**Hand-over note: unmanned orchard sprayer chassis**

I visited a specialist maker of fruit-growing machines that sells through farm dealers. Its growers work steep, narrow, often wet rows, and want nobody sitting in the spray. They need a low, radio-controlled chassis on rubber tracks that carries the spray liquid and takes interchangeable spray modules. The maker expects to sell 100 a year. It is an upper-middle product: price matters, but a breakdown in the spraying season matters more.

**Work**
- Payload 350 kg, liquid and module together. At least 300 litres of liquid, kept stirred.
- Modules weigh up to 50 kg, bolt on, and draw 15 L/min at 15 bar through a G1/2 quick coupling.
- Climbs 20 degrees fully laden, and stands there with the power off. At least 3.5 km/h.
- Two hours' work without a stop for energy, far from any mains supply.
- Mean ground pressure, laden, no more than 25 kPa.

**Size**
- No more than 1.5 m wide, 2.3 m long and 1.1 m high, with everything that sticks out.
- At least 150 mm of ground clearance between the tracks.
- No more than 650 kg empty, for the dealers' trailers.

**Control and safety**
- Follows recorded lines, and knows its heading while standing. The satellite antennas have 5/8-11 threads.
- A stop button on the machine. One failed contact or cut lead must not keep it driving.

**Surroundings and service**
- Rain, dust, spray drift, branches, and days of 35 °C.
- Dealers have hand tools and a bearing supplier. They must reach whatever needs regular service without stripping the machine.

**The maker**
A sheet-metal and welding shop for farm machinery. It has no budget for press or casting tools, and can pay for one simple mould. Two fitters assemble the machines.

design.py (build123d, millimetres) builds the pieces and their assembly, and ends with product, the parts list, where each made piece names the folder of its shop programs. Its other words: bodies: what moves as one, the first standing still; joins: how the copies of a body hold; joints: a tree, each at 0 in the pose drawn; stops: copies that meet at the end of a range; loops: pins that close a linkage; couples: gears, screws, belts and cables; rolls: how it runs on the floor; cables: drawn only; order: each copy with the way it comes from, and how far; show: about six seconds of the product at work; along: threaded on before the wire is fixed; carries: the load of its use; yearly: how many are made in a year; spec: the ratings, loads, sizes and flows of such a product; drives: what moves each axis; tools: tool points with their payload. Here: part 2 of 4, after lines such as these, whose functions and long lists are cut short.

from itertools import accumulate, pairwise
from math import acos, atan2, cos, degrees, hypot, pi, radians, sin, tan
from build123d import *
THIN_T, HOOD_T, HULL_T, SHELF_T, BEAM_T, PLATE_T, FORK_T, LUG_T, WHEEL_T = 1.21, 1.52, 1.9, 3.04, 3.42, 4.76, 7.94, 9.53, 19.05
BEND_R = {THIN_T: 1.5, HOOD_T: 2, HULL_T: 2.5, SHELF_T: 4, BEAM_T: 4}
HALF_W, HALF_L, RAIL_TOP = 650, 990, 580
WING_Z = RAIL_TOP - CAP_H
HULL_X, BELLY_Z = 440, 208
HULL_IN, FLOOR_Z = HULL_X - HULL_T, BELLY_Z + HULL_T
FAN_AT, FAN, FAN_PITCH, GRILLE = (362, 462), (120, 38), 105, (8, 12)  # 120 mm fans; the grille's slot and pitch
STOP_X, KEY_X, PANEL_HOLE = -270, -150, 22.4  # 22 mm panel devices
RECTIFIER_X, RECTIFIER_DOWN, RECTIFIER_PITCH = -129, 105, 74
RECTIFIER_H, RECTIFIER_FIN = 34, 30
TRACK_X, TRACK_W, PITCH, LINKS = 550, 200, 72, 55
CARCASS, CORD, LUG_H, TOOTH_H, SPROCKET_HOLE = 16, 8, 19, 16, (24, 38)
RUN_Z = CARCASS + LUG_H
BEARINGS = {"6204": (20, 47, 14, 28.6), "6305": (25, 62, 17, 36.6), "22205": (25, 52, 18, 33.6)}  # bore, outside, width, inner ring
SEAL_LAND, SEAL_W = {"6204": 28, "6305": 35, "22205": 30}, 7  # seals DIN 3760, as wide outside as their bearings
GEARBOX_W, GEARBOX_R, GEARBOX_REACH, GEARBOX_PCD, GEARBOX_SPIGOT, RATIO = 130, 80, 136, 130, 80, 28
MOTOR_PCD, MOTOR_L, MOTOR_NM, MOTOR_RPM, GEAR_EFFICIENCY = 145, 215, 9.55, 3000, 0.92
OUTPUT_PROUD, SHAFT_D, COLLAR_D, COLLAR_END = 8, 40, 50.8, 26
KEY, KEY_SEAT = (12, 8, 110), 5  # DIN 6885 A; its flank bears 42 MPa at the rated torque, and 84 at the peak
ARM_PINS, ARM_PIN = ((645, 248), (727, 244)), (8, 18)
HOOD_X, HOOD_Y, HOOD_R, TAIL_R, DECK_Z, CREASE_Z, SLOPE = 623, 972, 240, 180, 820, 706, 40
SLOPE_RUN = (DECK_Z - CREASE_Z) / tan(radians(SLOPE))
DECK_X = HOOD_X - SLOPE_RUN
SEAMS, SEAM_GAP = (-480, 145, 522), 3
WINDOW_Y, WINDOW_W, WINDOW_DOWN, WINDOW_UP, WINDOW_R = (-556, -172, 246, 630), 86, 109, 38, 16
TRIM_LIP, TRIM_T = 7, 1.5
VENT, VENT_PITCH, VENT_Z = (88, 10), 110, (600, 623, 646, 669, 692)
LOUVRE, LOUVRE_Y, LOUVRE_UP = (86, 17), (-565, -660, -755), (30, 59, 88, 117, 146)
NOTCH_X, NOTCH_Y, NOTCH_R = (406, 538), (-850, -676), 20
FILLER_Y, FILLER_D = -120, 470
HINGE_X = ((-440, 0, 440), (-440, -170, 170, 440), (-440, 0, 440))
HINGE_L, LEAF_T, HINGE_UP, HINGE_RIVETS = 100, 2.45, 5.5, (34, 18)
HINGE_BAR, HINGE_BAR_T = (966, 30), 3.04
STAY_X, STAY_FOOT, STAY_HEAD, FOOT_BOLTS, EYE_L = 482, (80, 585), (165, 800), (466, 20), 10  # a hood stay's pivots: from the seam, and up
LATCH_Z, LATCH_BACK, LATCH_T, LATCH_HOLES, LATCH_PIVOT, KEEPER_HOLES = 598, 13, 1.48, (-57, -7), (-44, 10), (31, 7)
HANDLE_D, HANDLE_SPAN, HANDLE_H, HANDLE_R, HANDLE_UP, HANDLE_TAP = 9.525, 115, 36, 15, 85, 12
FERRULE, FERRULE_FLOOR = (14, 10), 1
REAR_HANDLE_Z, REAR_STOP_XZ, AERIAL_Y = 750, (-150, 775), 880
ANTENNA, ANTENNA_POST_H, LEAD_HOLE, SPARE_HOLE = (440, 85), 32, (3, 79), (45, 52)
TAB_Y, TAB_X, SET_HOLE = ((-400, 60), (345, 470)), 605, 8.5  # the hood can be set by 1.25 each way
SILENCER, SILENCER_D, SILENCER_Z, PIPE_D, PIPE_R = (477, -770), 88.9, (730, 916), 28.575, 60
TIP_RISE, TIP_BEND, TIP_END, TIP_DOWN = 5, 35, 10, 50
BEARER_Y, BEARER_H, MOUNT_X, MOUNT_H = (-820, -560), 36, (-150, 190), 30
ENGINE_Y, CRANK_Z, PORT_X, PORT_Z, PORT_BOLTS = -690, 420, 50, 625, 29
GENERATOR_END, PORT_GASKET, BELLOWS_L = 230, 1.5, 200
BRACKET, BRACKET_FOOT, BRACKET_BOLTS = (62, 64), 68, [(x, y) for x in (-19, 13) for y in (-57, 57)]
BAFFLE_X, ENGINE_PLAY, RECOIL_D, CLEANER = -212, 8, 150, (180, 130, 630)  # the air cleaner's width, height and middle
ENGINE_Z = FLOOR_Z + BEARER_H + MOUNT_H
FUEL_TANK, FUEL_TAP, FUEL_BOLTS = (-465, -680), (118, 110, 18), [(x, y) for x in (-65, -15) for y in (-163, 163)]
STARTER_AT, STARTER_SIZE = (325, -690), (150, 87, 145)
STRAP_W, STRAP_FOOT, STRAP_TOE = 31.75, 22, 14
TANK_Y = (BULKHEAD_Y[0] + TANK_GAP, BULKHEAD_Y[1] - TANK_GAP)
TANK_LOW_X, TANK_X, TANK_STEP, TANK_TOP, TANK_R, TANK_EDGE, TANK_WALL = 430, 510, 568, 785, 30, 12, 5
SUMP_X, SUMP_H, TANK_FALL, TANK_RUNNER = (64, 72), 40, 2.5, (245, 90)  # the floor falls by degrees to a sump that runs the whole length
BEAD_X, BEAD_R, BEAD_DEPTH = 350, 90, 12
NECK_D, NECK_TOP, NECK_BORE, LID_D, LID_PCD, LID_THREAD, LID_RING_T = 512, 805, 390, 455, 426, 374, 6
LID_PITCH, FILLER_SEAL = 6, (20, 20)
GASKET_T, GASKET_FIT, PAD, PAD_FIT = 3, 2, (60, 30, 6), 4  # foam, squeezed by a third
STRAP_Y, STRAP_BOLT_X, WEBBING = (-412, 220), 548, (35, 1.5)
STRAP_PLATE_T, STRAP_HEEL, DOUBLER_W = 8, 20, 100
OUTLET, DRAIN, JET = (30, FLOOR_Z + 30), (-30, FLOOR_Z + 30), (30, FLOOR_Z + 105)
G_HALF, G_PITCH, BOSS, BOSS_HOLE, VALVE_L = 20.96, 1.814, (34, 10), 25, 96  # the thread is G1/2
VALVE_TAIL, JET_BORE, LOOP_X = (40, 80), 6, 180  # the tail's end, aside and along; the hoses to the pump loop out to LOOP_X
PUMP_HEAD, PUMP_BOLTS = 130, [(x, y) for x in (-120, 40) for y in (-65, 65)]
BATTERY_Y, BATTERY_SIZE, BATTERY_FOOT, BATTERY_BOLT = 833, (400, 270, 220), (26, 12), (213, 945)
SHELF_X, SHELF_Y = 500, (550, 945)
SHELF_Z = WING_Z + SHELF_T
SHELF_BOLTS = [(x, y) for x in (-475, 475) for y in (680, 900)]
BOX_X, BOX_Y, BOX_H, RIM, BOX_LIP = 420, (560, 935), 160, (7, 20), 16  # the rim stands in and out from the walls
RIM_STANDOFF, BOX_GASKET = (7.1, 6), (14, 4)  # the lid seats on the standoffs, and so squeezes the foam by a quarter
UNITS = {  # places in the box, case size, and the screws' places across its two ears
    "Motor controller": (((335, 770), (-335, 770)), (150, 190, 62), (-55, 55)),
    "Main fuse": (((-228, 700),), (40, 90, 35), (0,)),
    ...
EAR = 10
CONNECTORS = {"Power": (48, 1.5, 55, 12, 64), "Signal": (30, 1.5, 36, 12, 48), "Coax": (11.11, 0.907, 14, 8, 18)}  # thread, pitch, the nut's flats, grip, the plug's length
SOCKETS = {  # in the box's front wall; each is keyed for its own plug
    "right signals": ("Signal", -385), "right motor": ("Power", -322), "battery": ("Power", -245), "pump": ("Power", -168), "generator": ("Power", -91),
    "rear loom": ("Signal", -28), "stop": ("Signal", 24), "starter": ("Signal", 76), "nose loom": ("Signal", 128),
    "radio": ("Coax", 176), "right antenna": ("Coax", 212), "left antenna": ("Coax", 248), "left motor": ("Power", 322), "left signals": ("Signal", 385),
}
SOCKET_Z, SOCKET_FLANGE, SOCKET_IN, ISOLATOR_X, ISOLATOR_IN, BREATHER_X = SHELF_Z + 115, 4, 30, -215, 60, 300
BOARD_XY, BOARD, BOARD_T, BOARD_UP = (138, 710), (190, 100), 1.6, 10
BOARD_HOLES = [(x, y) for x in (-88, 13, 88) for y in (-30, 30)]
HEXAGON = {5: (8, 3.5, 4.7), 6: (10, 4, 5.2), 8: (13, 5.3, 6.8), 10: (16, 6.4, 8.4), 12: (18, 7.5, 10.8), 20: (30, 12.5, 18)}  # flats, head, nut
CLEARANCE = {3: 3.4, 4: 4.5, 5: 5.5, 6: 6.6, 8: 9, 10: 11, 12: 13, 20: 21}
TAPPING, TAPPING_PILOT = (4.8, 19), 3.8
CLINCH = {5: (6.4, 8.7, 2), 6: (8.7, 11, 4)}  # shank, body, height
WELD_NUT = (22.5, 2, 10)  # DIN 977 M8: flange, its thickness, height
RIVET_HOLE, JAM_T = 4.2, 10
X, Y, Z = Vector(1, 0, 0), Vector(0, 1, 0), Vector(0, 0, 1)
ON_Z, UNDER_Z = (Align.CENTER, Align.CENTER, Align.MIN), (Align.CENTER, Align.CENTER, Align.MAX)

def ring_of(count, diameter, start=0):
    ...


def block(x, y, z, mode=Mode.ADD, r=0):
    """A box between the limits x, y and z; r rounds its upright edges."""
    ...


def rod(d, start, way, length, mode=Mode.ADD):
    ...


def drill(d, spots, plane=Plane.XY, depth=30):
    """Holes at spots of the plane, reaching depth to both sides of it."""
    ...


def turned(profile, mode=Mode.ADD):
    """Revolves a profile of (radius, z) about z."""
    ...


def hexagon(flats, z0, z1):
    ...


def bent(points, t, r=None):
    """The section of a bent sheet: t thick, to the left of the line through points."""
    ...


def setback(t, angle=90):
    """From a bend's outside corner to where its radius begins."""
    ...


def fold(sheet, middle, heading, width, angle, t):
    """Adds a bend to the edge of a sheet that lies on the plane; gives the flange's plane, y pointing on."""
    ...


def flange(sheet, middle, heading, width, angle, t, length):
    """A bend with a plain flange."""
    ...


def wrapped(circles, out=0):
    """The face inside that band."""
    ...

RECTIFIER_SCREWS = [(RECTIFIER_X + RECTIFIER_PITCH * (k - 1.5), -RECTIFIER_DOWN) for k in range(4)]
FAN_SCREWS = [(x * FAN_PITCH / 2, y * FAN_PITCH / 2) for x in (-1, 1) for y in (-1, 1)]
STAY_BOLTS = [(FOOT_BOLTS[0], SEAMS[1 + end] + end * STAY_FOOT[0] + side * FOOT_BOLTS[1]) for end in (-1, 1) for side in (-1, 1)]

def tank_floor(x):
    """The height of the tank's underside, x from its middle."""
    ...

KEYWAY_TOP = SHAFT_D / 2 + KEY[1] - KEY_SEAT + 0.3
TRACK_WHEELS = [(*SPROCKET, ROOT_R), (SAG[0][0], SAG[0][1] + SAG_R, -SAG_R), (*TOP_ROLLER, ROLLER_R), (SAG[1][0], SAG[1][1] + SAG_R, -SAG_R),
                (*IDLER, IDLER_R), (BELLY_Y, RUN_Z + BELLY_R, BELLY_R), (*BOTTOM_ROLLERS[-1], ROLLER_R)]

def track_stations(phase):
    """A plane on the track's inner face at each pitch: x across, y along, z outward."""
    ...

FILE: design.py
def make_track():
    edge = TRACK_W / 2 - 1
    with BuildPart() as link:
        for side in (1, -1):
            with BuildSketch(Plane.XY.offset(CARCASS - 6)):
                Polygon((side * 15, -20), (side * 58, -24), (side * edge, -4), (side * edge, 26), (side * 58, 18), (side * 15, 18), align=None)
            with BuildSketch(Plane.XY.offset(RUN_Z)):
                Polygon((side * 24, -10), (side * 58, -14), (side * (edge - 6), 4), (side * (edge - 6), 17), (side * 58, 9), (side * 24, 8), align=None)
            loft(ruled=True)
            with BuildSketch(Plane.XY.offset(3)), Locations((side * 20, 0)):
                Rectangle(14, 32)
            with BuildSketch(Plane.XY.offset(-TOOTH_H)), Locations((side * 20, 0)):
                Rectangle(8, 12)
            loft(ruled=True)
    with BuildPart() as track:
        extrude(Plane.YZ * wrapped(TRACK_WHEELS, CARCASS).cut(wrapped(TRACK_WHEELS)), amount=TRACK_W / 2, both=True)
        with Locations(*track_stations(0)):
            Box(*SPROCKET_HOLE, 2 * CARCASS + 8, mode=Mode.SUBTRACT)
        add([station * solid for station in track_stations(0.5) for solid in link.solids()])
    return track.part


# ---------------------------------------------------------------- hood

DECK = Plane.XY.offset(DECK_Z)
DECK_UNDERSIDE = Plane.XY.offset(DECK_Z - HOOD_T)
LEAN, RISE = sin(radians(SLOPE)), cos(radians(SLOPE))
# On walls and slopes the origin is on the crease and y points up; on the left side x is the machine's y.
WALL = {side: Plane((side * HOOD_X, 0, CREASE_Z), Y * side, X * side) for side in (1, -1)}
SIDE_SLOPE = {side: Plane((side * HOOD_X, 0, CREASE_Z), Y * side, (side * LEAN, 0, RISE)) for side in (1, -1)}
NOSE_SLOPE = Plane((0, -HOOD_Y, CREASE_Z), X, (0, -LEAN, RISE))
FLAT_X, FLAT_Y = DECK_X - setback(HOOD_T, SLOPE), HOOD_Y - SLOPE_RUN - setback(HOOD_T, SLOPE)
CORNER_X, CORNER_Y = HOOD_X - HOOD_R, HOOD_Y - HOOD_R


def rounded(plane, u, v, r, grow=0):
    with BuildSketch(plane) as outline:
        with Locations((sum(u) / 2, sum(v) / 2)):
            RectangleRounded(abs(u[1] - u[0]) + 2 * grow, abs(v[1] - v[0]) + 2 * grow, r + grow)
    return outline.sketch


def window(side, y):
    """A window through wall and slope: on each its plane, its limits and its corner radius."""
    across = (side * y - WINDOW_W / 2, side * y + WINDOW_W / 2)
    return [(WALL[side], across, (-WINDOW_DOWN, 30), WINDOW_R), (SIDE_SLOPE[side], across, (-30, WINDOW_UP), WINDOW_R)]


NOTCH = [(DECK, NOTCH_X, (NOTCH_Y[0] - 30, NOTCH_Y[1]), NOTCH_R),
         (SIDE_SLOPE[1], NOTCH_Y, ((HOOD_X - NOTCH_X[1]) / RISE, SLOPE_RUN / RISE + 30), NOTCH_R),
         (NOSE_SLOPE, (NOTCH_X[0], NOTCH_X[1]), ((HOOD_Y + NOTCH_Y[0]) / RISE, SLOPE_RUN / RISE + 30), NOTCH_R)]


def cut_opening(facets):
    for facet in facets:
        extrude(rounded(*facet), amount=4, both=True, mode=Mode.SUBTRACT)


def edge_trim(facets):
    """U-section edging round an opening, mitred where the facets meet."""
    runs = []
    for facet in facets:
        plane = facet[0]
        with BuildPart() as run:
            for grow, low, high, mode in ((TRIM_LIP, -HOOD_T - TRIM_T, TRIM_T, Mode.ADD), (TRIM_LIP + 1, -HOOD_T, 0, Mode.SUBTRACT), (0, -HOOD_T, 0, Mode.ADD), (-TRIM_T, -5, 5, Mode.SUBTRACT)):
                extrude(rounded(plane.offset(low), *facet[1:], grow), amount=high - low, mode=mode)
            for other in (f[0] for f in facets if f is not facet):
                way = plane.z_dir - other.z_dir
                split(bisect_by=Plane(way * ((plane.origin.dot(plane.z_dir) - other.origin.dot(other.z_dir)) / way.dot(way)), z_dir=way))
        runs.append(run.part)
    with BuildPart() as trim:
        add(runs)
    return trim.part


def make_window_trim():
    return edge_trim(window(1, 0))


def make_notch_trim():
    return edge_trim(NOTCH)


def make_filler_seal():
    """Stuck under the deck round the filler's hole. It is squeezed by a third on the tank's neck, so that a spill runs off over the deck"""
    return make_sleeve(FILLER_D, FILLER_D + 2 * FILLER_SEAL[0], FILLER_SEAL[1])


def hinge_rivets(seam, leaf):
    """leaf: -1 ahead of the seam, 1 behind it."""
    return [(x + side * HINGE_RIVETS[0], SEAMS[seam] + leaf * HINGE_RIVETS[1]) for x in HINGE_X[seam] for side in (-1, 1)]


def side_latch(side, end):
    """Its plane: x points to the hood that it holds (end: -1 front, 1 rear)."""
    return Plane((side * HOOD_X, SEAMS[0 if end < 0 else 2] - end * LATCH_BACK, LATCH_Z), Y * end, X * side)


LATCH_SPOTS, KEEPER_SPOTS = [(x, 0) for x in LATCH_HOLES], [(KEEPER_HOLES[0], side * KEEPER_HOLES[1]) for side in (-1, 1)]
HANDLE_FEET = [(side * HANDLE_SPAN / 2, 0) for side in (-1, 1)]
GRIPS = {"front hood": Plane(NOSE_SLOPE.location * Pos(0, HANDLE_UP)), "rear hood": Plane((0, HOOD_Y, REAR_HANDLE_Z), X, Y)}
REAR_STOP = Plane((REAR_STOP_XZ[0], HOOD_Y, REAR_STOP_XZ[1]), -X, Y)  # y points up, so that the guard's slot drains


def hood_plan():
    """The room inside the hood's upright walls."""
    with BuildPart() as room:
        with BuildSketch(Plane.XY.offset(RAIL_TOP)) as plan:
            Rectangle(2 * (HOOD_X - HOOD_T), 2 * (HOOD_Y - HOOD_T))
            fillet(plan.vertices().group_by(Axis.Y)[0], HOOD_R - HOOD_T)
            fillet(plan.vertices().group_by(Axis.Y)[-1], TAIL_R - HOOD_T)
        extrude(amount=DECK_Z + 10 - RAIL_TOP)
    return room.part


def facet(plane, corners):
    """A flat of the hood's top, trimmed to the walls."""
    with BuildSketch(plane) as outline:
        Polygon(*corners, align=None)
    extrude(outline.sketch.intersect(hood_plan()).faces(), amount=HOOD_T, dir=plane.z_dir)


def make_front_hood():
    """Deck and three slopes, welded at the mitres; notched and slotted round the silencer."""
    seam, far = SEAMS[0] - SEAM_GAP / 2, 200
    half, mitre = (seam + FLAT_Y) / 2, far * RISE + 0.8
    with BuildPart() as hood:
        facet(DECK_UNDERSIDE, [(-FLAT_X, -FLAT_Y), (FLAT_X, -FLAT_Y), (FLAT_X, seam), (-FLAT_X, seam)])
        slope = fold(DECK_UNDERSIDE, (0, -FLAT_Y), 270, 2 * FLAT_X, -SLOPE, HOOD_T)
        facet(slope, [(-FLAT_X, 0), (FLAT_X, 0), (FLAT_X + mitre, far), (-FLAT_X - mitre, far)])
        for side in (1, -1):
            slope = fold(DECK_UNDERSIDE, (side * FLAT_X, seam - half), 90 - side * 90, 2 * half, -SLOPE, HOOD_T)
            facet(slope, [(-side * half, 0), (side * half, 0), (side * (half + mitre), far), (-side * half, far)])
            cut_opening(window(side, WINDOW_Y[0]))
        cut_opening(NOTCH)
        with BuildSketch(SIDE_SLOPE[1]):
            with Locations(*[(y, up) for y, rows in zip(LOUVRE_Y, (LOUVRE_UP[1:], LOUVRE_UP[:3], LOUVRE_UP[1:3])) for up in rows]):
                RectangleRounded(*LOUVRE, 6)
            with Locations(*[(LOUVRE_Y[1] + LOUVRE[0] / 4, up) for up in LOUVRE_UP[3:]]):
                RectangleRounded(LOUVRE[0] / 2, LOUVRE[1], 6)
        extrude(amount=3, both=True, mode=Mode.SUBTRACT)
        with BuildSketch(SIDE_SLOPE[-1]):  # the engine's cold air comes in here
            with Locations(*[(-y, up) for y in LOUVRE_Y for up in LOUVRE_UP[1:]]):
                RectangleRounded(*LOUVRE, 6)
        extrude(amount=3, both=True, mode=Mode.SUBTRACT)
        drill(CLEARANCE[5], HANDLE_FEET, GRIPS["front hood"], 3)
        drill(RIVET_HOLE, hinge_rivets(0, -1), DECK, 3)
    return hood.part


def make_rear_hood():
    seam, far = SEAMS[2] + SEAM_GAP / 2, 200
    half = (HOOD_Y - TAIL_R + ((TAIL_R - HOOD_T) ** 2 - (FLAT_X - HOOD_X + TAIL_R) ** 2) ** 0.5 - seam) / 2
    with BuildPart() as hood:
        facet(DECK_UNDERSIDE, [(-FLAT_X, seam), (FLAT_X, seam), (FLAT_X, HALF_L), (-FLAT_X, HALF_L)])
        for side in (1, -1):
            slope = fold(DECK_UNDERSIDE, (side * FLAT_X, seam + half - 0.4), 90 - side * 90, 2 * half - 0.8, -SLOPE, HOOD_T)
            facet(slope, [(side * (half - 0.4), 0), (side * (half - 0.4), far), (-side * (half - 0.4), far), (-side * (half - 0.4), 0)])
            cut_opening(window(side, WINDOW_Y[3]))
        drill(RIVET_HOLE, hinge_rivets(2, 1), DECK, 3)
        drill(CLEARANCE[12], [(0, AERIAL_Y)], DECK, 3)
    return hood.part


def skirt(end):
    """The rolled wall under the front (-1) or rear (1) hood; its top edge follows the slopes."""
    seam = SEAMS[0 if end < 0 else 2] + end * SEAM_GAP / 2
    with BuildPart() as room:
        add(hood_plan())
        split(bisect_by=Plane((0, seam, 0), z_dir=Y * end))
        for roof in (DECK, *SIDE_SLOPE.values(), NOSE_SLOPE):
            split(bisect_by=roof.offset(-HOOD_T - 0.1), keep=Keep.BOTTOM)
    inside = [f for f in room.faces() if abs(f.normal_at().Z) < 1e-6 and f.normal_at().Y * end > -0.5]
    with BuildPart() as wall:
        add(Solid.thicken(Shell(inside), HOOD_T))
        for side in (1, -1):
            cut_opening(window(side, WINDOW_Y[0 if end < 0 else 3])[:1])
            drill(RIVET_HOLE, KEEPER_SPOTS, side_latch(side, end), 3)
    return wall.part


def make_front_skirt():
    vents = [Plane((k * VENT_PITCH, -HOOD_Y, z), X, -Y) for k in range(4) for z in (VENT_Z if k else VENT_Z[3:])]
    for turn, rows in ((19, VENT_Z), (44, VENT_Z), (69, VENT_Z[:4])):
        out = Vector(sin(radians(turn)), -cos(radians(turn)))
        vents += [Plane(Vector(CORNER_X, -CORNER_Y, z) + out * HOOD_R, Z.cross(out), out) for z in rows]
    vents += [Plane((HOOD_X, LOUVRE_Y[1] - 5, z), Y, X) for z in VENT_Z[:4]]
    with BuildPart() as wall:
        add(skirt(-1))
        with BuildSketch(*vents):
            SlotOverall(*VENT)
        extrude(amount=10, both=True, mode=Mode.SUBTRACT)
        split(bisect_by=Plane.YZ)
        mirror(about=Plane.YZ)
    return wall.part


def make_rear_skirt():
    with BuildPart() as wall:
        add(skirt(1))
        drill(CLEARANCE[5], HANDLE_FEET, GRIPS["rear hood"], 3)
        drill(PANEL_HOLE, [(0, 0)], REAR_STOP, 3)
    return wall.part


def fixed_cover(k):
    """The hood between seam k and the next, with tabs that are bolted to the wings."""
    start, end, low = SEAMS[k] + SEAM_GAP / 2, SEAMS[k + 1] - SEAM_GAP / 2, WING_Z + setback(HOOD_T)
    section = [(HOOD_X, low), (HOOD_X, CREASE_Z), (DECK_X, DECK_Z), (-DECK_X, DECK_Z), (-HOOD_X, CREASE_Z), (-HOOD_X, low)]
    with BuildPart() as cover:
        extrude(Plane.XZ.offset(-start) * bent(section, HOOD_T), amount=end - start, dir=Y)
        for side in (1, -1):
            for y in TAB_Y[k]:
                flange(WALL[side].offset(-HOOD_T), (side * y, low - CREASE_Z), 270, 50, -90, HOOD_T, 27)
            cut_opening(window(side, WINDOW_Y[k + 1]))
            drill(RIVET_HOLE, LATCH_SPOTS, side_latch(side, 2 * k - 1), 3)
        drill(CLINCH[6][0], [(side * TAB_X, y) for side in (1, -1) for y in TAB_Y[k]], Plane.XY.offset(WING_Z), 3)
        drill(RIVET_HOLE, hinge_rivets(k, 1) + hinge_rivets(k + 1, -1), DECK, 3)
    return cover.part


def make_tank_cover():
    with BuildPart() as cover:
        add(fixed_cover(0))
        drill(FILLER_D, [(0, FILLER_Y)], DECK)
        for side in (1, -1):
            drill(CLEARANCE[8], [(side * ANTENNA[0], ANTENNA[1])], DECK, 3)
            drill(10, [(side * LEAD_HOLE[0], LEAD_HOLE[1])], SIDE_SLOPE[side], 3)
            with BuildSketch(SIDE_SLOPE[side]), Locations((side * SPARE_HOLE[0], SPARE_HOLE[1])):
                SlotOverall(20, 8, rotation=90)
            extrude(amount=3, both=True, mode=Mode.SUBTRACT)
    return cover.part


def make_middle_cover():
    return fixed_cover(1)


def make_hinge_bar():
    """Riveted under the deck with the hinges of a hood that opens, it stiffens the edge"""
    with BuildPart() as bar:
        with BuildSketch():
            RectangleRounded(*HINGE_BAR, 5)
        extrude(amount=HINGE_BAR_T)
        drill(RIVET_HOLE, [(x, 0) for x, _ in hinge_rivets(0, 1)])
    return bar.part


def make_stay_lug():
    """Welded under a hood along the deck's bend, where the sheet is stiff"""
    up = DECK_Z - HOOD_T - STAY_HEAD[1]
    with BuildPart() as lug:
        with BuildSketch() as outline:
            Polygon((-60, up), (-60, up - 8), (-10, -12), (20, -12), (20, up), align=None)
            fillet(outline.vertices().group_by(Axis.Y)[0], 8)
        extrude(amount=BEAM_T / 2, both=True)
        drill(CLEARANCE[6], [(0, 0)])
    return lug.part


def make_stay_foot():
    """Bolted to the wing from below"""
    up = STAY_FOOT[1] - WING_Z
    with BuildPart() as foot:
        extrude(Plane.XZ * bent([(FOOT_BOLTS[0] - STAY_X - 14, 0), (BEAM_T, 0), (BEAM_T, up + 12)], BEAM_T), amount=FOOT_BOLTS[1] + 15, both=True)
        drill(CLEARANCE[6], [(0, up)], Plane.YZ)
        drill(CLINCH[6][0], [(FOOT_BOLTS[0] - STAY_X, side * FOOT_BOLTS[1]) for side in (-1, 1)], depth=BEAM_T)
    return foot.part


def make_antenna_plate():
    """Backs the deck under an antenna's post"""
    with BuildPart() as plate:
        with BuildSketch():
            RectangleRounded(80, 60, 10)
        extrude(amount=HINGE_BAR_T)
        drill(CLEARANCE[8], [(0, 0)])
    return plate.part


def make_latch_bracket():
    """Brings the nose latch flush with the rail."""
    depth = HALF_L - HOOD_Y
    with BuildPart() as bracket:
        extrude(Plane.YZ.offset(LATCH_HOLES[0] - 7) * bent([(15, -depth), (15, 0), (-15, 0), (-15, -depth)], HULL_T), amount=64, dir=X)
        drill(RIVET_HOLE, LATCH_SPOTS, depth=3)
    return bracket.part


def make_tail_fin():
    """A perforated marker on the rear hood's left corner; its origin is on the deck's edge."""
    drop, start = tan(radians(SLOPE)), 3
    outline = [(start, -start * drop), (60, -60 * drop), (88, -15), (31, 88), (21, 88), (start, 62)]
    spots = [(12 + 11 * i + 5.5 * (j % 2), -22 + 10 * j) for i in range(7) for j in range(11)]
    with BuildPart() as fin:
        with BuildSketch(Plane.XZ) as blade:
            Polygon(*outline, align=None)
            fillet([blade.vertices().sort_by_distance(corner)[0] for corner in outline[2:5]], 5)
            with Locations(*[(x, z) for x, z in spots if z > 8 - x * drop and z < 129 - 1.81 * x and z < 48 + 1.44 * x and z > 1.25 * x - 116]):
                Circle(3, mode=Mode.SUBTRACT)
        extrude(amount=HOOD_T)
        gusset = fold(Plane.XZ, (start, 31), 180, 62, 90, HOOD_T)
        with BuildSketch(gusset):
            Polygon((-31, 0), (31, 0), (31, 10), (-20, 50), (-31, 50), align=None)
        extrude(amount=HOOD_T)
    return fin.part


def make_handle():
    """Tapped M5 at both ends."""
    half = HANDLE_SPAN / 2
    with BuildPart() as handle:
        with BuildLine(Plane.XZ):
            FilletPolyline((-half, 0), (-half, HANDLE_H), (half, HANDLE_H), (half, 0), radius=HANDLE_R)
        with BuildSketch(), Locations((-half, 0)):
            Circle(HANDLE_D / 2)
        sweep()
        for d, depth in ((5, HANDLE_TAP), (4.2, HANDLE_TAP + 3)):
            drill(d, [(-half, 0), (half, 0)], depth=depth)
    return handle.part


STUD_D, STUD_L, POST_D = 15.875, 20, 22.225  # the antenna's thread is 5/8-11 UNC
POST_PROFILE = [(STUD_D / 2 - 1.5, ANTENNA_POST_H + STUD_L), (STUD_D / 2, ANTENNA_POST_H + STUD_L - 1.5), (STUD_D / 2, ANTENNA_POST_H + 5), (6.3, ANTENNA_POST_H + 5),
                (6.3, ANTENNA_POST_H), (9.5, ANTENNA_POST_H), (9.5, 6), (POST_D / 2, 4), (POST_D / 2, 0)]


def make_antenna_post():
    with BuildPart() as post:
        turned(POST_PROFILE + [(4, 0), (4, 16), (3.4, 16), (3.4, 20), (0, 22), (0, ANTENNA_POST_H + STUD_L)])
    return post.part


# ---------------------------------------------------------------- exhaust

CAN_L, PIPE_WALL = SILENCER_Z[1] - SILENCER_Z[0], 1.5
SILENCER_BAFFLE_Z = SILENCER_Z[1] - TIP_DOWN - 20
HEADER_RUN, HEADER_RISE = SILENCER[0] - PORT_X - PORT_GASKET - BELLOWS_L, SILENCER_BAFFLE_Z - PORT_Z
HEADER_HOLE, HEADER_HOLES = 10, [(Vector(HEADER_RUN, 0, HEADER_RISE - 20 * k), X if k % 2 else Y) for k in range(1, 5)]


def make_silencer_can():
    with BuildPart() as can:
        with BuildSketch():
            Circle(SILENCER_D / 2)
            Circle(SILENCER_D / 2 - PIPE_WALL, mode=Mode.SUBTRACT)
        extrude(amount=CAN_L)
    return can.part


def make_silencer_end():
    with BuildPart() as end:
        with BuildSketch():
            Circle(SILENCER_D / 2 + 2)
            Circle(PIPE_D / 2 + 0.15, mode=Mode.SUBTRACT)
        extrude(amount=HOOD_T)
    return end.part


def make_silencer_baffle():
    """Shuts the header's end, and sends the gas round to the tail pipe"""
    with BuildPart() as baffle:
        with BuildSketch():
            Circle(SILENCER_D / 2 - PIPE_WALL - 0.1)
            with PolarLocations(31, 12):
                Circle(4.5, mode=Mode.SUBTRACT)
        extrude(amount=HOOD_T)
    return baffle.part


def pipe(points, r):
    with BuildPart() as tube:
        with BuildLine(Plane.XZ) as path:
            FilletPolyline(*points, radius=r)
        with BuildSketch(Plane(path.line @ 0, z_dir=path.line % 0)):
            Circle(PIPE_D / 2)
            Circle(PIPE_D / 2 - PIPE_WALL, mode=Mode.SUBTRACT)
        sweep()
    return tube.part


def make_exhaust_header():
    """Welded to the can's floor and to the baffle, which hold it stiffly; the gas leaves by the holes between them"""
    with BuildPart() as header:
        add(pipe([(0, 0), (HEADER_RUN, 0), (HEADER_RUN, HEADER_RISE)], PIPE_R))
        for spot, way in HEADER_HOLES:
            drill(HEADER_HOLE, [(0, 0)], Plane(spot, z_dir=way))
    return header.part


def make_tail_pipe():
    lead = PIPE_R * tan(radians(TIP_BEND / 2))
    knee, last = TIP_RISE + lead, lead + TIP_END
    return pipe([(0, -TIP_DOWN), (0, knee), (last * sin(radians(TIP_BEND)), knee + last * cos(radians(TIP_BEND)))], PIPE_R)


def make_silencer_bracket():
    """A channel with two feet, welded under the can's rim. The silencer stands on the frame, and a bellows keeps the engine's shake from it"""
    (depth, width), low, top = BRACKET, WING_Z + PLATE_T + setback(SHELF_T), SILENCER_Z[0] - HOOD_T
    leg = depth - setback(SHELF_T) - SHELF_T
    with BuildPart() as bracket:
        line = [(-depth / 2, -width / 2), (depth / 2, -width / 2), (depth / 2, width / 2), (-depth / 2, width / 2)]
        extrude(Plane.XY.offset(low) * bent(line, SHELF_T), amount=top - low, dir=Z)
        for side in (1, -1):
            wall = Plane((0, side * (width / 2 - SHELF_T), low), X * -side, Y * side)
            flange(wall, (side * (depth - leg) / 2, 0), 270, leg, 90, SHELF_T, BRACKET_FOOT - width / 2 - BEND_R[SHELF_T])
        drill(CLEARANCE[8], BRACKET_BOLTS, Plane.XY.offset(WING_Z + PLATE_T), 5)
    return bracket.part


def make_exhaust_flange():
    return port_plate(FORK_T)


def make_exhaust_gasket():
    return port_plate(PORT_GASKET)


def port_plate(t):
    with BuildPart() as plate:
        extrude(wrapped([(PORT_BOLTS, 0, 13), (0, 0, 23), (-PORT_BOLTS, 0, 13), (0, 0, 23)]), amount=t)
        drill(PIPE_D + 0.3, [(0, 0)])
        drill(CLEARANCE[8], [(-PORT_BOLTS, 0), (PORT_BOLTS, 0)])
    return plate.part


# ---------------------------------------------------------------- tank, straps and electrics

def tank_body(inset=0):
    """The tank's shape, shut at the neck as it leaves the mould."""
    low, high, step, top = TANK_LOW_X - inset, TANK_X - inset, TANK_STEP + inset, TANK_TOP - inset
    sump_in = inset * tan(atan2(SUMP_H, SUMP_X[1] - SUMP_X[0]) / 2)
    corners = [((SUMP_X[0] - sump_in, FLOOR_Z + inset), 16 - inset), ((SUMP_X[1] - sump_in, FLOOR_Z + SUMP_H + inset), 12 + inset), ((low, tank_floor(low) + inset), TANK_R - inset),
               ((low, step), 12 + inset), ((high, step), TANK_R - inset), ((high, top), TANK_R - inset)]
    corners += [((-x, z), r) for (x, z), r in corners[::-1]]
    with BuildPart() as body:
        with BuildSketch(Plane.XZ.offset(-TANK_Y[0] - inset)) as section:
            Polygon(*[corner for corner, _ in corners], align=None)
            for corner, r in corners:
                fillet(section.vertices().sort_by_distance(corner)[0], r)
            with Locations(*[(side * BEAD_X, TANK_TOP + BEAD_R - BEAD_DEPTH) for side in (-1, 1)]):  # beads stiffen the top
                Circle(BEAD_R + inset, mode=Mode.SUBTRACT)
            fillet([v for v in section.vertices() if abs(v.Y - top) < 1e-6 and abs(v.X) < TANK_X - TANK_R - 1], TANK_R - inset)
        extrude(amount=TANK_Y[1] - TANK_Y[0] - 2 * inset, dir=Y)
        fillet(body.faces().filter_by(Axis.Y).edges(), TANK_EDGE - inset)
        rod(NECK_D - 2 * inset, (0, FILLER_Y, top), Z, NECK_TOP - TANK_TOP)
        fillet(body.edges().filter_by(GeomType.CIRCLE).filter_by(lambda e: abs(e.radius - NECK_D / 2 + inset) < 1e-6).sort_by(Axis.Z)[0], 6 + inset)
        fillet(body.faces().sort_by(Axis.Z)[-1].edges(), 10 - inset)
    return body.part


def make_spray_tank():
    """373 litres to the brim, filled to 350. Outlet and drain are in the sump's end, and the agitator's jet is above them."""
    with BuildPart() as tank:
        add(tank_body())
        add(tank_body(TANK_WALL), mode=Mode.SUBTRACT)
        drill(NECK_BORE, [(0, FILLER_Y)], Plane.XY.offset(NECK_TOP), 10)
        drill(TAPPING_PILOT, ring_of(8, LID_PCD), Plane((0, FILLER_Y, NECK_TOP), X, Z), 10)
        drill(BOSS_HOLE, [OUTLET, DRAIN, JET], Plane.XZ.offset(-TANK_Y[1]), TANK_WALL + 1)
    return tank.part


STRAP_HALF, STRAP_H = STARTER_SIZE[1] / 2, STARTER_SIZE[2] + PAD_FIT


def make_starter_strap():
    """A hat-shaped hold-down of flat bar."""
    side, foot = STRAP_HALF + HULL_T, STRAP_HALF + HULL_T + STRAP_FOOT
    with BuildPart() as band:
        line = [(foot + STRAP_TOE, HULL_T), (side, HULL_T), (side, STRAP_H + HULL_T), (-side, STRAP_H + HULL_T), (-side, HULL_T), (-foot - STRAP_TOE, HULL_T)]
        extrude(Plane.XZ * bent(line, HULL_T), amount=STRAP_W / 2, both=True)
        drill(CLEARANCE[8], [(-foot, 0), (foot, 0)])
    return band.part


def ear_holes(name):
    _, (_, depth, _), across = UNITS[name]
    return [(x, end * (depth / 2 + EAR)) for x in across for end in (-1, 1)]


SHELF_NUTS = [(x + u, y + v) for name, (spots, *_) in UNITS.items() for x, y in spots for u, v in ear_holes(name)]
STANDOFFS = [(BOARD_XY[0] + u, BOARD_XY[1] + v) for u, v in BOARD_HOLES]
BOX_MID, RIM_PITCH = sum(BOX_Y) / 2, (200, 135)
RIM_SCREWS = [(k * RIM_PITCH[0], y + end * 12) for k in range(-2, 3) for y, end in zip(BOX_Y, (-1, 1))] + [(side * (BOX_X + 12), BOX_MID + end * RIM_PITCH[1] / 2) for side in (-1, 1) for end in (-1, 1)]


def make_shelf():
    """Spans the wings. It is the floor of the sealed box, and gives the controllers' heat to the fans' draught."""
    with BuildPart() as shelf:
        block((-SHELF_X, SHELF_X), SHELF_Y, (0, SHELF_T), r=10)
        for y, heading in zip(SHELF_Y, (270, 90)):
            flange(Plane.XY, (0, y), heading, 2 * HULL_IN - 20, -90, SHELF_T, 22)
        block((HULL_X, SHELF_X + 10), (SHELF_Y[0] - 10, STAY_BOLTS[3][1] + 22), (0, SHELF_T), Mode.SUBTRACT, r=5)  # for the rear stay's foot
        drill(CLEARANCE[8], SHELF_BOLTS)
        drill(CLINCH[5][0], SHELF_NUTS)
        drill(4.2, STANDOFFS)
    return shelf.part


def box_wall(end, holes):
    """The front (-1) or rear (1) half of the box's wall; holes are (size, x)."""
    y = BOX_Y[end > 0]
    with BuildPart() as wall:
        extrude(bent([(end * BOX_X, BOX_MID), (end * BOX_X, y), (-end * BOX_X, y), (-end * BOX_X, BOX_MID)], HOOD_T), amount=BOX_H, dir=Z)
        for d, x in holes:
            drill(d + 0.3, [(x, SOCKET_Z - SHELF_Z)], Plane.XZ.offset(-y), 3)
    return wall.part


def make_box_front():
    return box_wall(-1, [(CONNECTORS[kind][0], x) for kind, x in SOCKETS.values()])


def make_box_back():
    return box_wall(1, [(CONNECTORS["Power"][0], ISOLATOR_X), (12, BREATHER_X)])


def rim_frame(width, t):
    with BuildPart() as frame:
        extrude(rounded(Plane.XY, (-BOX_X, BOX_X), BOX_Y, 4 + RIM[0] - width, width - RIM[0]), amount=t)
        extrude(rounded(Plane.XY, (-BOX_X, BOX_X), BOX_Y, 4 + RIM[0], -RIM[0]), amount=t, mode=Mode.SUBTRACT)
    return frame.part


def make_box_rim():
    with BuildPart() as rim:
        add(rim_frame(sum(RIM), SHELF_T))
        drill(RIM_STANDOFF[0], RIM_SCREWS)
    return rim.part


def make_box_gasket():
    """Stuck in the lid, inside its screws."""
    return rim_frame(*BOX_GASKET)


def make_box_lid():
    """Its lips hang over the gasket."""
    half_w, half_d = BOX_X + RIM[1], (BOX_Y[1] - BOX_Y[0]) / 2 + RIM[1]
    with BuildPart() as lid:
        block((-half_w, half_w), (BOX_MID - half_d, BOX_MID + half_d), (0, HOOD_T))
        for side in (1, -1):
            flange(Plane.XY, (0, BOX_MID + side * half_d), side * 90, 2 * half_w - 2, -90, HOOD_T, BOX_LIP - setback(HOOD_T))
            flange(Plane.XY, (side * half_w, BOX_MID), 90 - side * 90, 2 * half_d - 2, -90, HOOD_T, BOX_LIP - setback(HOOD_T))
        drill(CLEARANCE[5], RIM_SCREWS, depth=3)
    return lid.part


def make_control_board():
    """Its parts are left out, among them the relay in the brakes' supply"""
    with BuildPart() as board:
        with BuildSketch():
            Rectangle(*BOARD)
        extrude(amount=BOARD_T)
        drill(3.2, BOARD_HOLES)
    return board.part


# ---------------------------------------------------------------- bought: standard parts

def make_hex_bolt(d, length):
    with BuildPart() as bolt:
        hexagon(HEXAGON[d][0], 0, HEXAGON[d][1])
        Cylinder(d / 2, length, align=UNDER_Z)
    return bolt.part

def make_cap_screw(d, length):
    head, key = {5: (8.5, 4), 6: (10, 5), 8: (13, 6)}[d]
    with BuildPart() as screw:
        Cylinder(head / 2, d, align=ON_Z)
        Cylinder(d / 2, length, align=UNDER_Z)
        with BuildSketch(Plane.XY.offset(d)):
            RegularPolygon(key / 2, 6, major_radius=False)
        extrude(amount=-d / 2, mode=Mode.SUBTRACT)
    return screw.part


def make_dome_screw(d, length):
    """ISO 7380 button head; M3 is a pan head."""
    head, high = {3: (5.6, 2.4), 5: (9.5, 2.75)}[d]
    with BuildPart() as screw:
        turned([(0, -length), (d / 2, -length), (d / 2, 0), (head / 2, 0), (head / 2, 0.2 * high), (0.4 * head, 0.65 * high), (0.22 * head, high), (0, high)])
    return screw.part


def make_sleeve(bore, outside, length):
    """Washers, standoffs and bearing rings."""
    with BuildPart() as ring:
        Cylinder(outside / 2, length, align=ON_Z)
        Cylinder(bore / 2, length, align=ON_Z, mode=Mode.SUBTRACT)
    return ring.part


def make_nut(d, flats, height):
    with BuildPart() as nut:
        hexagon(flats, 0, height)
        drill(d, [(0, 0)])
    return nut.part


def make_weld_nut():
    """Its flange spreads the bolt's pull over the thin sheet."""
    flange_d, thick, height = WELD_NUT
    with BuildPart() as nut:
        hexagon(HEXAGON[8][0], 0, height)
        Cylinder(flange_d / 2, thick, align=ON_Z)
        drill(8, [(0, 0)])
    return nut.part


def make_lock_nut(d):
    flats, _, height = HEXAGON[d]
    with BuildPart() as nut:
        hexagon(flats, 0, height)
        Cylinder(0.46 * flats, height + 0.3 * d, align=ON_Z)
        drill(d, [(0, 0)])
    return nut.part


def make_shoulder_screw():
    """Its shoulder seats on z = 0."""
    with BuildPart() as screw:
        turned([(0, -11), (3, -11), (3, 0), (4, 0), (4, EYE_L), (6.5, EYE_L), (6.5, EYE_L + 5.5), (0, EYE_L + 5.5)])
        with BuildSketch(Plane.XY.offset(EYE_L + 5.5)):
            RegularPolygon(2, 6, major_radius=False)
        extrude(amount=-3, mode=Mode.SUBTRACT)
    return screw.part


def make_dowel():
    with BuildPart() as pin:
        Cylinder(ARM_PIN[0] / 2, ARM_PIN[1], align=ON_Z)
    return pin.part


def make_pad(size):
    with BuildPart() as pad:
        Box(*size, align=UNDER_Z)
    return pad.part


def make_clinch_nut(d):
    shank, body, height = CLINCH[d]
    with BuildPart() as nut:
        turned([(d / 2, -0.9), (shank / 2, -0.9), (shank / 2, 0), (body / 2, 0), (body / 2, height), (d / 2, height)])
    return nut.part


def make_rivet(grip):
    with BuildPart() as rivet:
        turned([(0, 2.4), (2.2, 1.8), (3.5, 0), (2, 0), (2, -grip), (3.5, -grip), (2.2, -grip - 1.8), (0, -grip - 2.4)])
    return rivet.part


def make_tapping_screw():
    r, length = TAPPING[0] / 2, TAPPING[1]
    with BuildPart() as screw:
        turned([(0, -length), (0.5, -length), (r, 1.6 * r - length), (r, 0), (4.55, 0), (4.55, 2.3), (3.05, 4), (0, 4)])
    return screw.part


def make_ferrule():
    with BuildPart() as ferrule:
        hexagon(FERRULE[0], 0, FERRULE[1])
        rod(HANDLE_D + 0.2, (0, 0, FERRULE_FLOOR), Z, FERRULE[1], Mode.SUBTRACT)
        drill(CLEARANCE[5], [(0, 0)])
    return ferrule.part


def make_inner_ring(name):
    bore, _, width, inner = BEARINGS[name]
    return make_sleeve(bore, inner, width)


def make_outer_ring(name):
    _, outside, width, inner = BEARINGS[name]
    return make_sleeve(inner + 0.2, outside, width)


def make_spherical_ring(outer):
    """The rings of a 22205; the rollers count to the inner one."""
    bore, outside, width, _ = BEARINGS["22205"]
    rim, crown, face = (21.1, 23.1, outside / 2) if outer else (21, 23, bore / 2)
    with BuildPart() as ring:
        with BuildSketch(Plane.XZ):
            with BuildLine():
                ThreePointArc((rim, 0), (crown, width / 2), (rim, width))
                Polyline((rim, width), (face, width), (face, 0), (rim, 0))
            make_face()
        revolve(axis=Axis.Z)
    return ring.part


def make_lip_seal(bearing):
    """Open toward z = 0; its lip is drawn a little into the land."""
    r, land = BEARINGS[bearing][1] / 2, SEAL_LAND[bearing] / 2
    with BuildPart() as seal:
        turned([(r + 0.1, 0.5), (r + 0.1, SEAL_W), (land + 1, SEAL_W), (land + 1, 4), (land - 0.2, 2), (land + 1, 1), (land + 2.2, 1), (land + 2.2, SEAL_W - 1.5), (r - 1.5, SEAL_W - 1.5), (r - 1.5, 0), (r - 0.4, 0)])
    return seal.part


def make_key():
    with BuildPart() as key:
        with BuildSketch():
            SlotOverall(KEY[2], KEY[0])
        extrude(amount=KEY[1])
    return key.part


def make_socket(kind):
    """Its flange seals on z = 0. Keys and contacts are left out"""
    d, _, flats, grip, _ = CONNECTORS[kind]
    front = SOCKET_FLANGE + grip
    with BuildPart() as socket:
        turned([(0, -SOCKET_IN), (0.42 * d, -SOCKET_IN), (0.42 * d, -grip), (d / 2, -grip), (d / 2, 0), (flats / 2 + 1, 0), (flats / 2 + 1, SOCKET_FLANGE), (d / 2, SOCKET_FLANGE),
                (d / 2, front), (0.38 * d, front), (0.38 * d, SOCKET_FLANGE), (0, SOCKET_FLANGE)])
    return socket.part


def make_plug(kind):
    """Its coupling ring seats on z = 0."""
    d, _, flats, grip, length = CONNECTORS[kind]
    with BuildPart() as plug:
        turned([(d / 2, 0), (flats / 2, 0), (flats / 2, 1.5 * grip), (0.42 * d, 1.5 * grip + 2), (0.42 * d, length), (0, length), (0, grip + 1), (d / 2, grip + 1)])
    return plug.part


def make_breather():
    with BuildPart() as breather:
        hexagon(17, 0, 6)
        rod(12, (0, 0, 0), -Z, 10)
    return breather.part


def make_grommet(hole, sheet, lip):
    """Stands on the sheet's upper face."""
    r = hole / 2
    with BuildPart() as grommet:
        turned([(r - lip, lip), (r + lip, lip), (r + lip, 0), (r, 0), (r, -sheet), (r + lip / 3, -sheet), (r, -sheet - lip), (r - lip, -sheet - lip)])
    return grommet.part


# ---------------------------------------------------------------- bought: drive units

INPUT_AXIS = -GEARBOX_W / 2
MOTOR_SHAFT, MOTOR_SPIGOT, BRAKE_L, ENCODER_L = (22, 50), (110, 3.5), 52, 30


def make_gearbox_case():
    """Its mounting face is z = 0; the input lies along x."""
    with BuildPart() as case:
        rod(2 * GEARBOX_R, (0, 0, -GEARBOX_W + 6), Z, GEARBOX_W - 6)
        rod(90, (0, 0, -GEARBOX_W), Z, 6)
        rod(GEARBOX_SPIGOT, (0, 0, 0), Z, 4)
        block((0, GEARBOX_REACH - 16), (-50, 50), (INPUT_AXIS - 50, INPUT_AXIS + 50))
        block((GEARBOX_REACH - 16, GEARBOX_REACH), (-65, 65), (-GEARBOX_W, 0))
        rod(124, (0, 0, -112), Z, 88, Mode.SUBTRACT)
        rod(55.2, (0, 0, -GEARBOX_W), Z, GEARBOX_W + 4, Mode.SUBTRACT)
        rod(44.4, (0, 0, INPUT_AXIS), X, GEARBOX_REACH, Mode.SUBTRACT)
        drill(10, ring_of(6, GEARBOX_PCD), depth=22)
        drill(8, ring_of(4, MOTOR_PCD, 45), Plane((GEARBOX_REACH, 0, INPUT_AXIS), Y, X), 16)
        drill(MOTOR_SPIGOT[0] + 0.1, [(0, 0)], Plane((GEARBOX_REACH, 0, INPUT_AXIS), Y, X), 4)
    return case.part


def make_gearbox_output():
    with BuildPart() as sleeve:
        turned([(SHAFT_D / 2, OUTPUT_PROUD), (27.5, OUTPUT_PROUD), (27.5, -88), (58, -88), (58, -106), (27.5, -106), (27.5, -GEARBOX_W), (SHAFT_D / 2, -GEARBOX_W)])
        block((0, KEYWAY_TOP), (-KEY[0] / 2, KEY[0] / 2), (-GEARBOX_W, OUTPUT_PROUD), Mode.SUBTRACT)
    return sleeve.part


def make_gearbox_input():
    """Along z, from the motor's flange inward; keyed on the motor's shaft."""
    bore = MOTOR_SHAFT[0] / 2
    with BuildPart() as pinion:
        turned([(bore, 5), (22, 5), (22, GEARBOX_REACH - 34), (0, GEARBOX_REACH - 34), (0, MOTOR_SHAFT[1] + 3), (bore, MOTOR_SHAFT[1] + 3)])
        block((0, 13.8), (-3, 3), (5, MOTOR_SHAFT[1] + 3), Mode.SUBTRACT)
    return pinion.part


def make_motor_stator():
    """Its flange is z = 0, and its terminal box is on +y."""
    with BuildPart() as case:
        block((-65, 65), (-65, 65), (-12, 0), r=10)
        rod(MOTOR_SPIGOT[0], (0, 0, 0), Z, MOTOR_SPIGOT[1])
        with BuildSketch(Plane.XY.offset(-12)):
            Circle(56)
            with PolarLocations(57, 20, 9):
                Rectangle(8, 4)
        extrude(amount=12 - MOTOR_L)
        block((-35, 35), (50, 92), (-185, -105))
        rod(80.8, (0, 0, -MOTOR_L + 24), Z, MOTOR_L - 48, Mode.SUBTRACT)
        rod(25.2, (0, 0, -MOTOR_L), Z, MOTOR_L + 4, Mode.SUBTRACT)
        drill(CLEARANCE[8], ring_of(4, MOTOR_PCD, 45), depth=12)
    return case.part


def make_motor_rotor():
    """With its key and the brake's disc."""
    back = -MOTOR_L
    with BuildPart() as rotor:
        turned([(0, MOTOR_SHAFT[1]), (MOTOR_SHAFT[0] / 2, MOTOR_SHAFT[1]), (MOTOR_SHAFT[0] / 2, 5), (12.5, 5), (12.5, -25), (40, -25), (40, back + 25), (12.5, back + 25), (12.5, back - 1), (42, back - 1),
                (42, back - 9), (7.5, back - 9), (7.5, back - BRAKE_L - 16), (0, back - BRAKE_L - 16)])
        block((0, 13.5), (-3, 3), (8, MOTOR_SHAFT[1] - 2))
    return rotor.part


def make_motor_brake():
    with BuildPart() as brake:
        turned([(44, 0), (54, 0), (54, -BRAKE_L + 3), (51, -BRAKE_L), (8, -BRAKE_L), (8, -9.5), (44, -9.5)])
        rod(14, (0, 50, -38), Y, 16)
        rod(10, (0, 50, -14), Y, 62)  # hand release
        rod(22, (0, 105, -14), Y, 20)
    return brake.part


def make_motor_encoder():
    with BuildPart() as encoder:
        turned([(7.6, 0), (32, 0), (32, -ENCODER_L + 3), (29, -ENCODER_L), (0, -ENCODER_L), (0, -18), (7.6, -18)])
        rod(14, (0, 28, -15), Y, 18)
    return encoder.part


# ---------------------------------------------------------------- bought: engine bay and spray circuit

ENGINE_FEET = [(x, y - ENGINE_Y) for x in MOUNT_X for y in BEARER_Y]
FOOT_T = 8


def make_engine():
    """An air-cooled single with its generator; the origin is under the crankshaft, on its feet."""
    crank, port, head = CRANK_Z - ENGINE_Z, Vector(PORT_X, SILENCER[1] - ENGINE_Y, PORT_Z - ENGINE_Z), PORT_Z - ENGINE_Z - 45
    with BuildPart() as engine:
        for x in MOUNT_X:
            block((x - 22, x + 22), (ENGINE_FEET[0][1] - 20, ENGINE_FEET[1][1] + 20), (0, FOOT_T), r=8)
        block((MOUNT_X[0], MOUNT_X[1]), (-60, 60), (0, 45))
        block((-120, 60), (-110, 110), (15, crank + 70), r=30)  # crankcase
        with BuildSketch(Plane.YZ.offset(-120)):  # fan cowl
            with Locations((0, crank)):
                Circle(118)
        extrude(amount=-85, taper=10)
        rod(RECOIL_D, (-205, 0, crank), -X, 35)  # recoil starter, through which the fan draws
        rod(200, (60, 0, crank), X, GENERATOR_END - 60)  # generator
        for k in range(8):
            rod(212, (72 + 19 * k, 0, crank), X, 6)
        block((110, 190), (-35, 35), (crank + 90, crank + 135), r=6)  # its terminal box
        rod(76, (-110, 135, crank + 55), X, 150)  # starter motor
        rod(120, (-30, 0, crank + 70), Z, head - crank - 70)  # barrel
        for k in range(6):
            block((-105, 45), (-80, 80), (crank + 78 + 13 * k, crank + 82 + 13 * k), r=25)
        block((-110, PORT_X), (-100, 90), (head, head + 90), r=10)  # head
        block((-85, 25), (-60, 60), (head + 90, head + 125), r=25)  # rocker cover
        rod(48, (-110, 0, port.Z), -X, 70)  # carburettor
        block((-280, -180), (-CLEANER[0] / 2, CLEANER[0] / 2), [CLEANER[2] - ENGINE_Z + end * CLEANER[1] / 2 for end in (-1, 1)], r=25)  # air cleaner
        rod(26, port, -X, 60, Mode.SUBTRACT)
        for side in (-1, 1):
            rod(8, port + Z * side * PORT_BOLTS, -X, 22, Mode.SUBTRACT)
        drill(CLEARANCE[8], ENGINE_FEET, depth=FOOT_T)
    return engine.part


def make_engine_mount():
    with BuildPart() as mount:
        turned([(0, -12), (4, -12), (4, 0), (20, 0), (20, 3), (18, MOUNT_H / 2), (20, MOUNT_H - 3), (20, MOUNT_H), (4, MOUNT_H), (4, MOUNT_H - 12), (0, MOUNT_H - 12)])
    return mount.part


def make_exhaust_bellows():
    r = PIPE_D / 2
    with BuildPart() as bellows:
        folds = [(r + rise, 35 + 10 * k + along) for k in range(13) for rise, along in ((0, 0), (6, 3), (6, 7))]
        turned([(r - PIPE_WALL, 0), (r, 0), *folds, (r, BELLOWS_L - 35), (r, BELLOWS_L), (r - PIPE_WALL, BELLOWS_L)])
    return bellows.part


def make_fuel_tank():
    with BuildPart() as tank:
        Box(190, 296, 180, align=ON_Z)
        fillet(tank.edges(), 25)
        block((-80, 0), (-176, 176), (0, 3), r=6)
        rod(62, (-25, 0, 180), Z, 28)  # cap
        rod(14, FUEL_TAP, -X, 32)  # tap, at the bottom
        drill(CLEARANCE[8], FUEL_BOLTS, depth=3)
    return tank.part


def make_rectifier():
    with BuildPart() as unit:
        block((-125, 125), (-7, 7), (0, 14))
        block((-125, 125), (-35, 35), (14, RECTIFIER_H), r=4)
        with Locations((0, 0, RECTIFIER_H)), GridLocations(8, 0, 31, 1):
            Box(2, 70, RECTIFIER_FIN, align=ON_Z)
        drill(5, [(x - RECTIFIER_X, 0) for x, _ in RECTIFIER_SCREWS], depth=12)
    return unit.part


STARTER_POSTS = [(-55, 25), (55, 25)]  # plus, minus
BATTERY_PORTS = {kind: Plane((side * 30, 100, BATTERY_SIZE[2] + 30), Y, X * side) for kind, side in (("Power", -1), ("Signal", 1))}


def make_traction_battery():
    """A sealed steel case on two foot rails, with two handles; its sockets are at the hatch's end."""
    (w, d, h), (foot, thick) = BATTERY_SIZE, BATTERY_FOOT
    with BuildPart() as case:
        block((-w / 2 - foot, w / 2 + foot), (-d / 2, d / 2), (0, thick))
        chamfer(case.edges().filter_by(Axis.X).group_by(Axis.Z)[-1].sort_by(Axis.Y)[0], 5)
        block((-w / 2, w / 2), (-d / 2, d / 2), (0, h), r=8)
        block((-30, 30), (70, 130), (h, h + 58), r=5)
        for kind, port in BATTERY_PORTS.items():
            rod(CONNECTORS[kind][0], port.origin, port.z_dir, CONNECTORS[kind][3])
        for x in (-165, 165):
            rod(16, (x, -70, h + 40), Y, 130)
            for y in (-62, 52):
                rod(12, (x, y, h), Z, 40)
        drill(CLEARANCE[8], [(side * BATTERY_BOLT[0], BATTERY_BOLT[1] - BATTERY_Y) for side in (-1, 1)], depth=thick)
    return case.part


def make_starter_battery():
    with BuildPart() as case:
        Box(*STARTER_SIZE, align=ON_Z)
        fillet(case.edges(), 5)
        for spot in STARTER_POSTS:
            rod(16, (*spot, STARTER_SIZE[2]), Z, 12)
    return case.part


def make_tank_strap():
    """Webbing over the tank, with an anchor plate at each end, and a ratchet that takes up the moulding's tolerance."""
    (w, t), foot = WEBBING, TANK_X + 6
    half = [(foot - 3, WING_Z + 6, 3), (TANK_X - TANK_R, TANK_TOP - TANK_R, TANK_R)]
    circles = half + [(-x, z, r) for x, z, r in half[::-1]]
    with BuildPart() as strap:
        extrude(Plane.XZ * wrapped(circles, t).cut(wrapped(circles)), amount=w / 2, both=True)
        split(bisect_by=Plane.XY.offset(WING_Z + 10))
        for side in (1, -1):
            block((side * (foot - 2), side * (STRAP_BOLT_X + STRAP_HEEL))[::side], (-w / 2 - 4, w / 2 + 4), (WING_Z, WING_Z + STRAP_PLATE_T))
            block((side * (foot - 2), side * (foot + 4))[::side], (-w / 2 - 4, w / 2 + 4), (WING_Z, WING_Z + 30))
        block((TANK_X + 2, TANK_X + 26), (-w / 2 - 8, w / 2 + 8), (WING_Z + 65, WING_Z + 135), r=4)
        drill(CLEARANCE[8], [(side * STRAP_BOLT_X, 0) for side in (1, -1)], Plane.XY.offset(WING_Z), STRAP_PLATE_T)
    return strap.part


def make_lid_ring():
    with BuildPart() as ring:
        bore = NECK_BORE / 2
        turned([(LID_THREAD / 2, -20), (bore - 1, -20), (bore - 1, 0), (LID_D / 2, 0), (LID_D / 2, LID_RING_T), (LID_THREAD / 2, LID_RING_T)])
        drill(CLEARANCE[5], ring_of(8, LID_PCD))
    return ring.part


def make_lid_gasket():
    with BuildPart() as gasket:
        add(make_sleeve(NECK_BORE, LID_PCD + 16, GASKET_T))
        drill(CLEARANCE[5], ring_of(8, LID_PCD))
    return gasket.part


def make_tank_lid():
    """Screws into its ring, and seats on it."""
    plug, r = LID_THREAD / 2, LID_PCD / 2 - 6
    with BuildPart() as lid:
        turned([(0, -22), (plug, -22), (plug, 0), (r, 0), (r, 4), (r - 8, 7), (0, 11)])
        rod(90, (0, 0, 8), Z, 12)  # vent
        with PolarLocations(132, 4, 40), Locations((0, 0, 5)):
            Box(125, 14, 28, align=ON_Z)
        fillet(lid.edges().group_by(Axis.Z)[-1], 5)
    return lid.part


def make_tank_boss():
    """Spun into the tank's wall from outside."""
    with BuildPart() as boss:
        turned([(9.3, -TANK_WALL), (BOSS_HOLE / 2, -TANK_WALL), (BOSS_HOLE / 2, 0), (BOSS[0] / 2, 0), (BOSS[0] / 2, BOSS[1]), (G_HALF / 2, BOSS[1]), (G_HALF / 2, -1), (9.3, -1)])
    return boss.part


def hose_tail(d, bore):
    """A hexagon with a G1/2 stem toward -z, and a tail for a hose."""
    hexagon(27, 0, 8)
    rod(G_HALF, (0, 0, 0), -Z, BOSS[1])
    rod(d, (0, 0, 8), Z, 25)
    drill(bore, [(0, 0)], depth=40)


def make_outlet_valve():
    """Its suction pipe lies in the sump, as far as the tank's middle; the hose leaves at its side."""
    pipe, (aside, along) = (TANK_Y[1] - TANK_Y[0]) / 2, VALVE_TAIL
    with BuildPart() as valve:
        hexagon(36, 0, 14)
        rod(G_HALF, (0, 0, 0), -Z, BOSS[1])
        rod(18, (0, 0, 0), -Z, pipe)
        rod(32, (0, 0, 14), Z, VALVE_L - 14)
        rod(20, (0, 0, along), X, aside)
        rod(36, (12, 0, 44), X, 50)  # solenoid
        rod(14, (62, 0, 44), X, 12)  # its plug
        rod(15, (0, 0, -pipe), Z, pipe + VALVE_L - 6, Mode.SUBTRACT)
        rod(14.5, (0, 0, along), X, aside, Mode.SUBTRACT)
    return valve.part


def make_drain_tail():
    with BuildPart() as tail:
        hose_tail(19, 15)
    return tail.part


def make_agitator_jet():
    with BuildPart() as jet:
        rod(16, (0, 0, 0), -Z, 55)
        hose_tail(12, 8)
        drill(JET_BORE, [(0, 0)], depth=55)
    return jet.part


def make_hose_coupling():
    with BuildPart() as coupling:
        hexagon(30, 0, 8)
        turned([(6, -45), (8.5, -45), (8.5, -16), (G_HALF / 2, -16), (G_HALF / 2, 8), (12, 8), (12, 18), (10, 20), (12, 22), (12, 34), (6, 34)])
        drill(12, [(0, 0)], depth=50)
    return coupling.part


def make_drain_cock():
    """Its handle is on -y."""
    with BuildPart() as cock:
        hexagon(30, 0, 8)
        turned([(7, -45), (9, -45), (9, -16), (G_HALF / 2, -16), (G_HALF / 2, 8), (15, 8), (15, 28), (10, 30), (10, 36), (7, 36)])
        rod(10, (0, -12, 18), -Y, 14)
        block((-22, 22), (-32, -24), (13, 23), r=3)
        drill(14, [(0, 0)], depth=50)
    return cock.part


PUMP_PORTS = {"inlet": Vector(PUMP_HEAD + 65, 15, OUTLET[1] - FLOOR_Z), "bypass": Vector(PUMP_HEAD + 45, 0, 150), "outlet": Vector(PUMP_HEAD + 65, 0, 100)}


def make_pump():
    with BuildPart() as pump:
        block((-135, 55), (-80, 80), (0, 4), r=8)
        block((-110, 30), (-30, 30), (4, 30))
        rod(106, (-165, 0, 75), X, 225)
        rod(134, (60, 0, 75), X, 20)
        block((80, 165), (-52, 52), (14, 128), r=14)
        block((-90, -30), (-28, 28), (120, 150), r=5)  # terminal box
        rod(36, (PUMP_HEAD, 0, 128), Z, 45)  # pressure regulator
        for port, d, bore, depth in (("inlet", 20, 15, 73), ("bypass", 12, 8, 45), ("outlet", 17, 12, 65)):
            rod(d, PUMP_PORTS[port], -X, 31)
            rod(bore, PUMP_PORTS[port], -X, depth, Mode.SUBTRACT)
        rod(14, (PUMP_HEAD, 0, PUMP_PORTS["inlet"].Z), Y, PUMP_PORTS["inlet"].Y, Mode.SUBTRACT)
        rod(12, (PUMP_HEAD, 0, 24), Z, 132, Mode.SUBTRACT)
        drill(CLEARANCE[8], PUMP_BOLTS, depth=4)
    return pump.part


def make_fan():
    """Blows toward -z, where it lies on the wall."""
    size, depth = FAN
    with BuildPart() as fan:
        block((-size / 2, size / 2), (-size / 2, size / 2), (0, depth), r=6)
        drill(size - 4, [(0, 0)], depth=depth)
        drill(TAPPING_PILOT, FAN_SCREWS, depth=depth)
        rod(50, (0, 0, 0), Z, depth - 3)
        with PolarLocations(41, 4, 45):
            Box(38, 4, 4, align=ON_Z)
        with Locations((0, 0, depth / 2 + 1)), PolarLocations(38, 7):
            Box(34, 26, 1.6, rotation=(45, 0, 0))
    return fan.part


def make_isolator():
    """Its flange seals on z = 0, and its terminals look to -z."""
    d, _, _, grip, _ = CONNECTORS["Power"]
    with BuildPart() as switch:
        turned([(0, TERMINAL_H - ISOLATOR_IN), (22, TERMINAL_H - ISOLATOR_IN), (22, -grip), (d / 2, -grip), (d / 2, 0), (32, 0), (32, 5), (16, 8), (0, 8)])
        block((-25, 25), (-5, 5), (8, 26), r=4)
        for x in (-12, 12):
            rod(14, (x, 0, -ISOLATOR_IN), Z, TERMINAL_H)
    return switch.part


def make_unit(name):
    """A cased unit with two ears, and its terminals on top."""
    _, (w, d, h), across = UNITS[name]
    with BuildPart() as unit:
        block((-w / 2, w / 2), (-d / 2, d / 2), (0, h), r=6)
        block((across[0] - 14, across[-1] + 14), (-d / 2 - EAR - 8, d / 2 + EAR + 8), (0, 3), r=4)
        for x, y in TERMINALS[name].values():
            rod(14, (x, y, h), Z, TERMINAL_H)
        if name == "Motor controller":
            with Locations((0, 0, h)), GridLocations(12, 0, 11, 1):
                Box(3, 100, 10, align=ON_Z)
        drill(CLEARANCE[5], ear_holes(name), depth=3)
    return unit.part


TERMINAL_H = 10
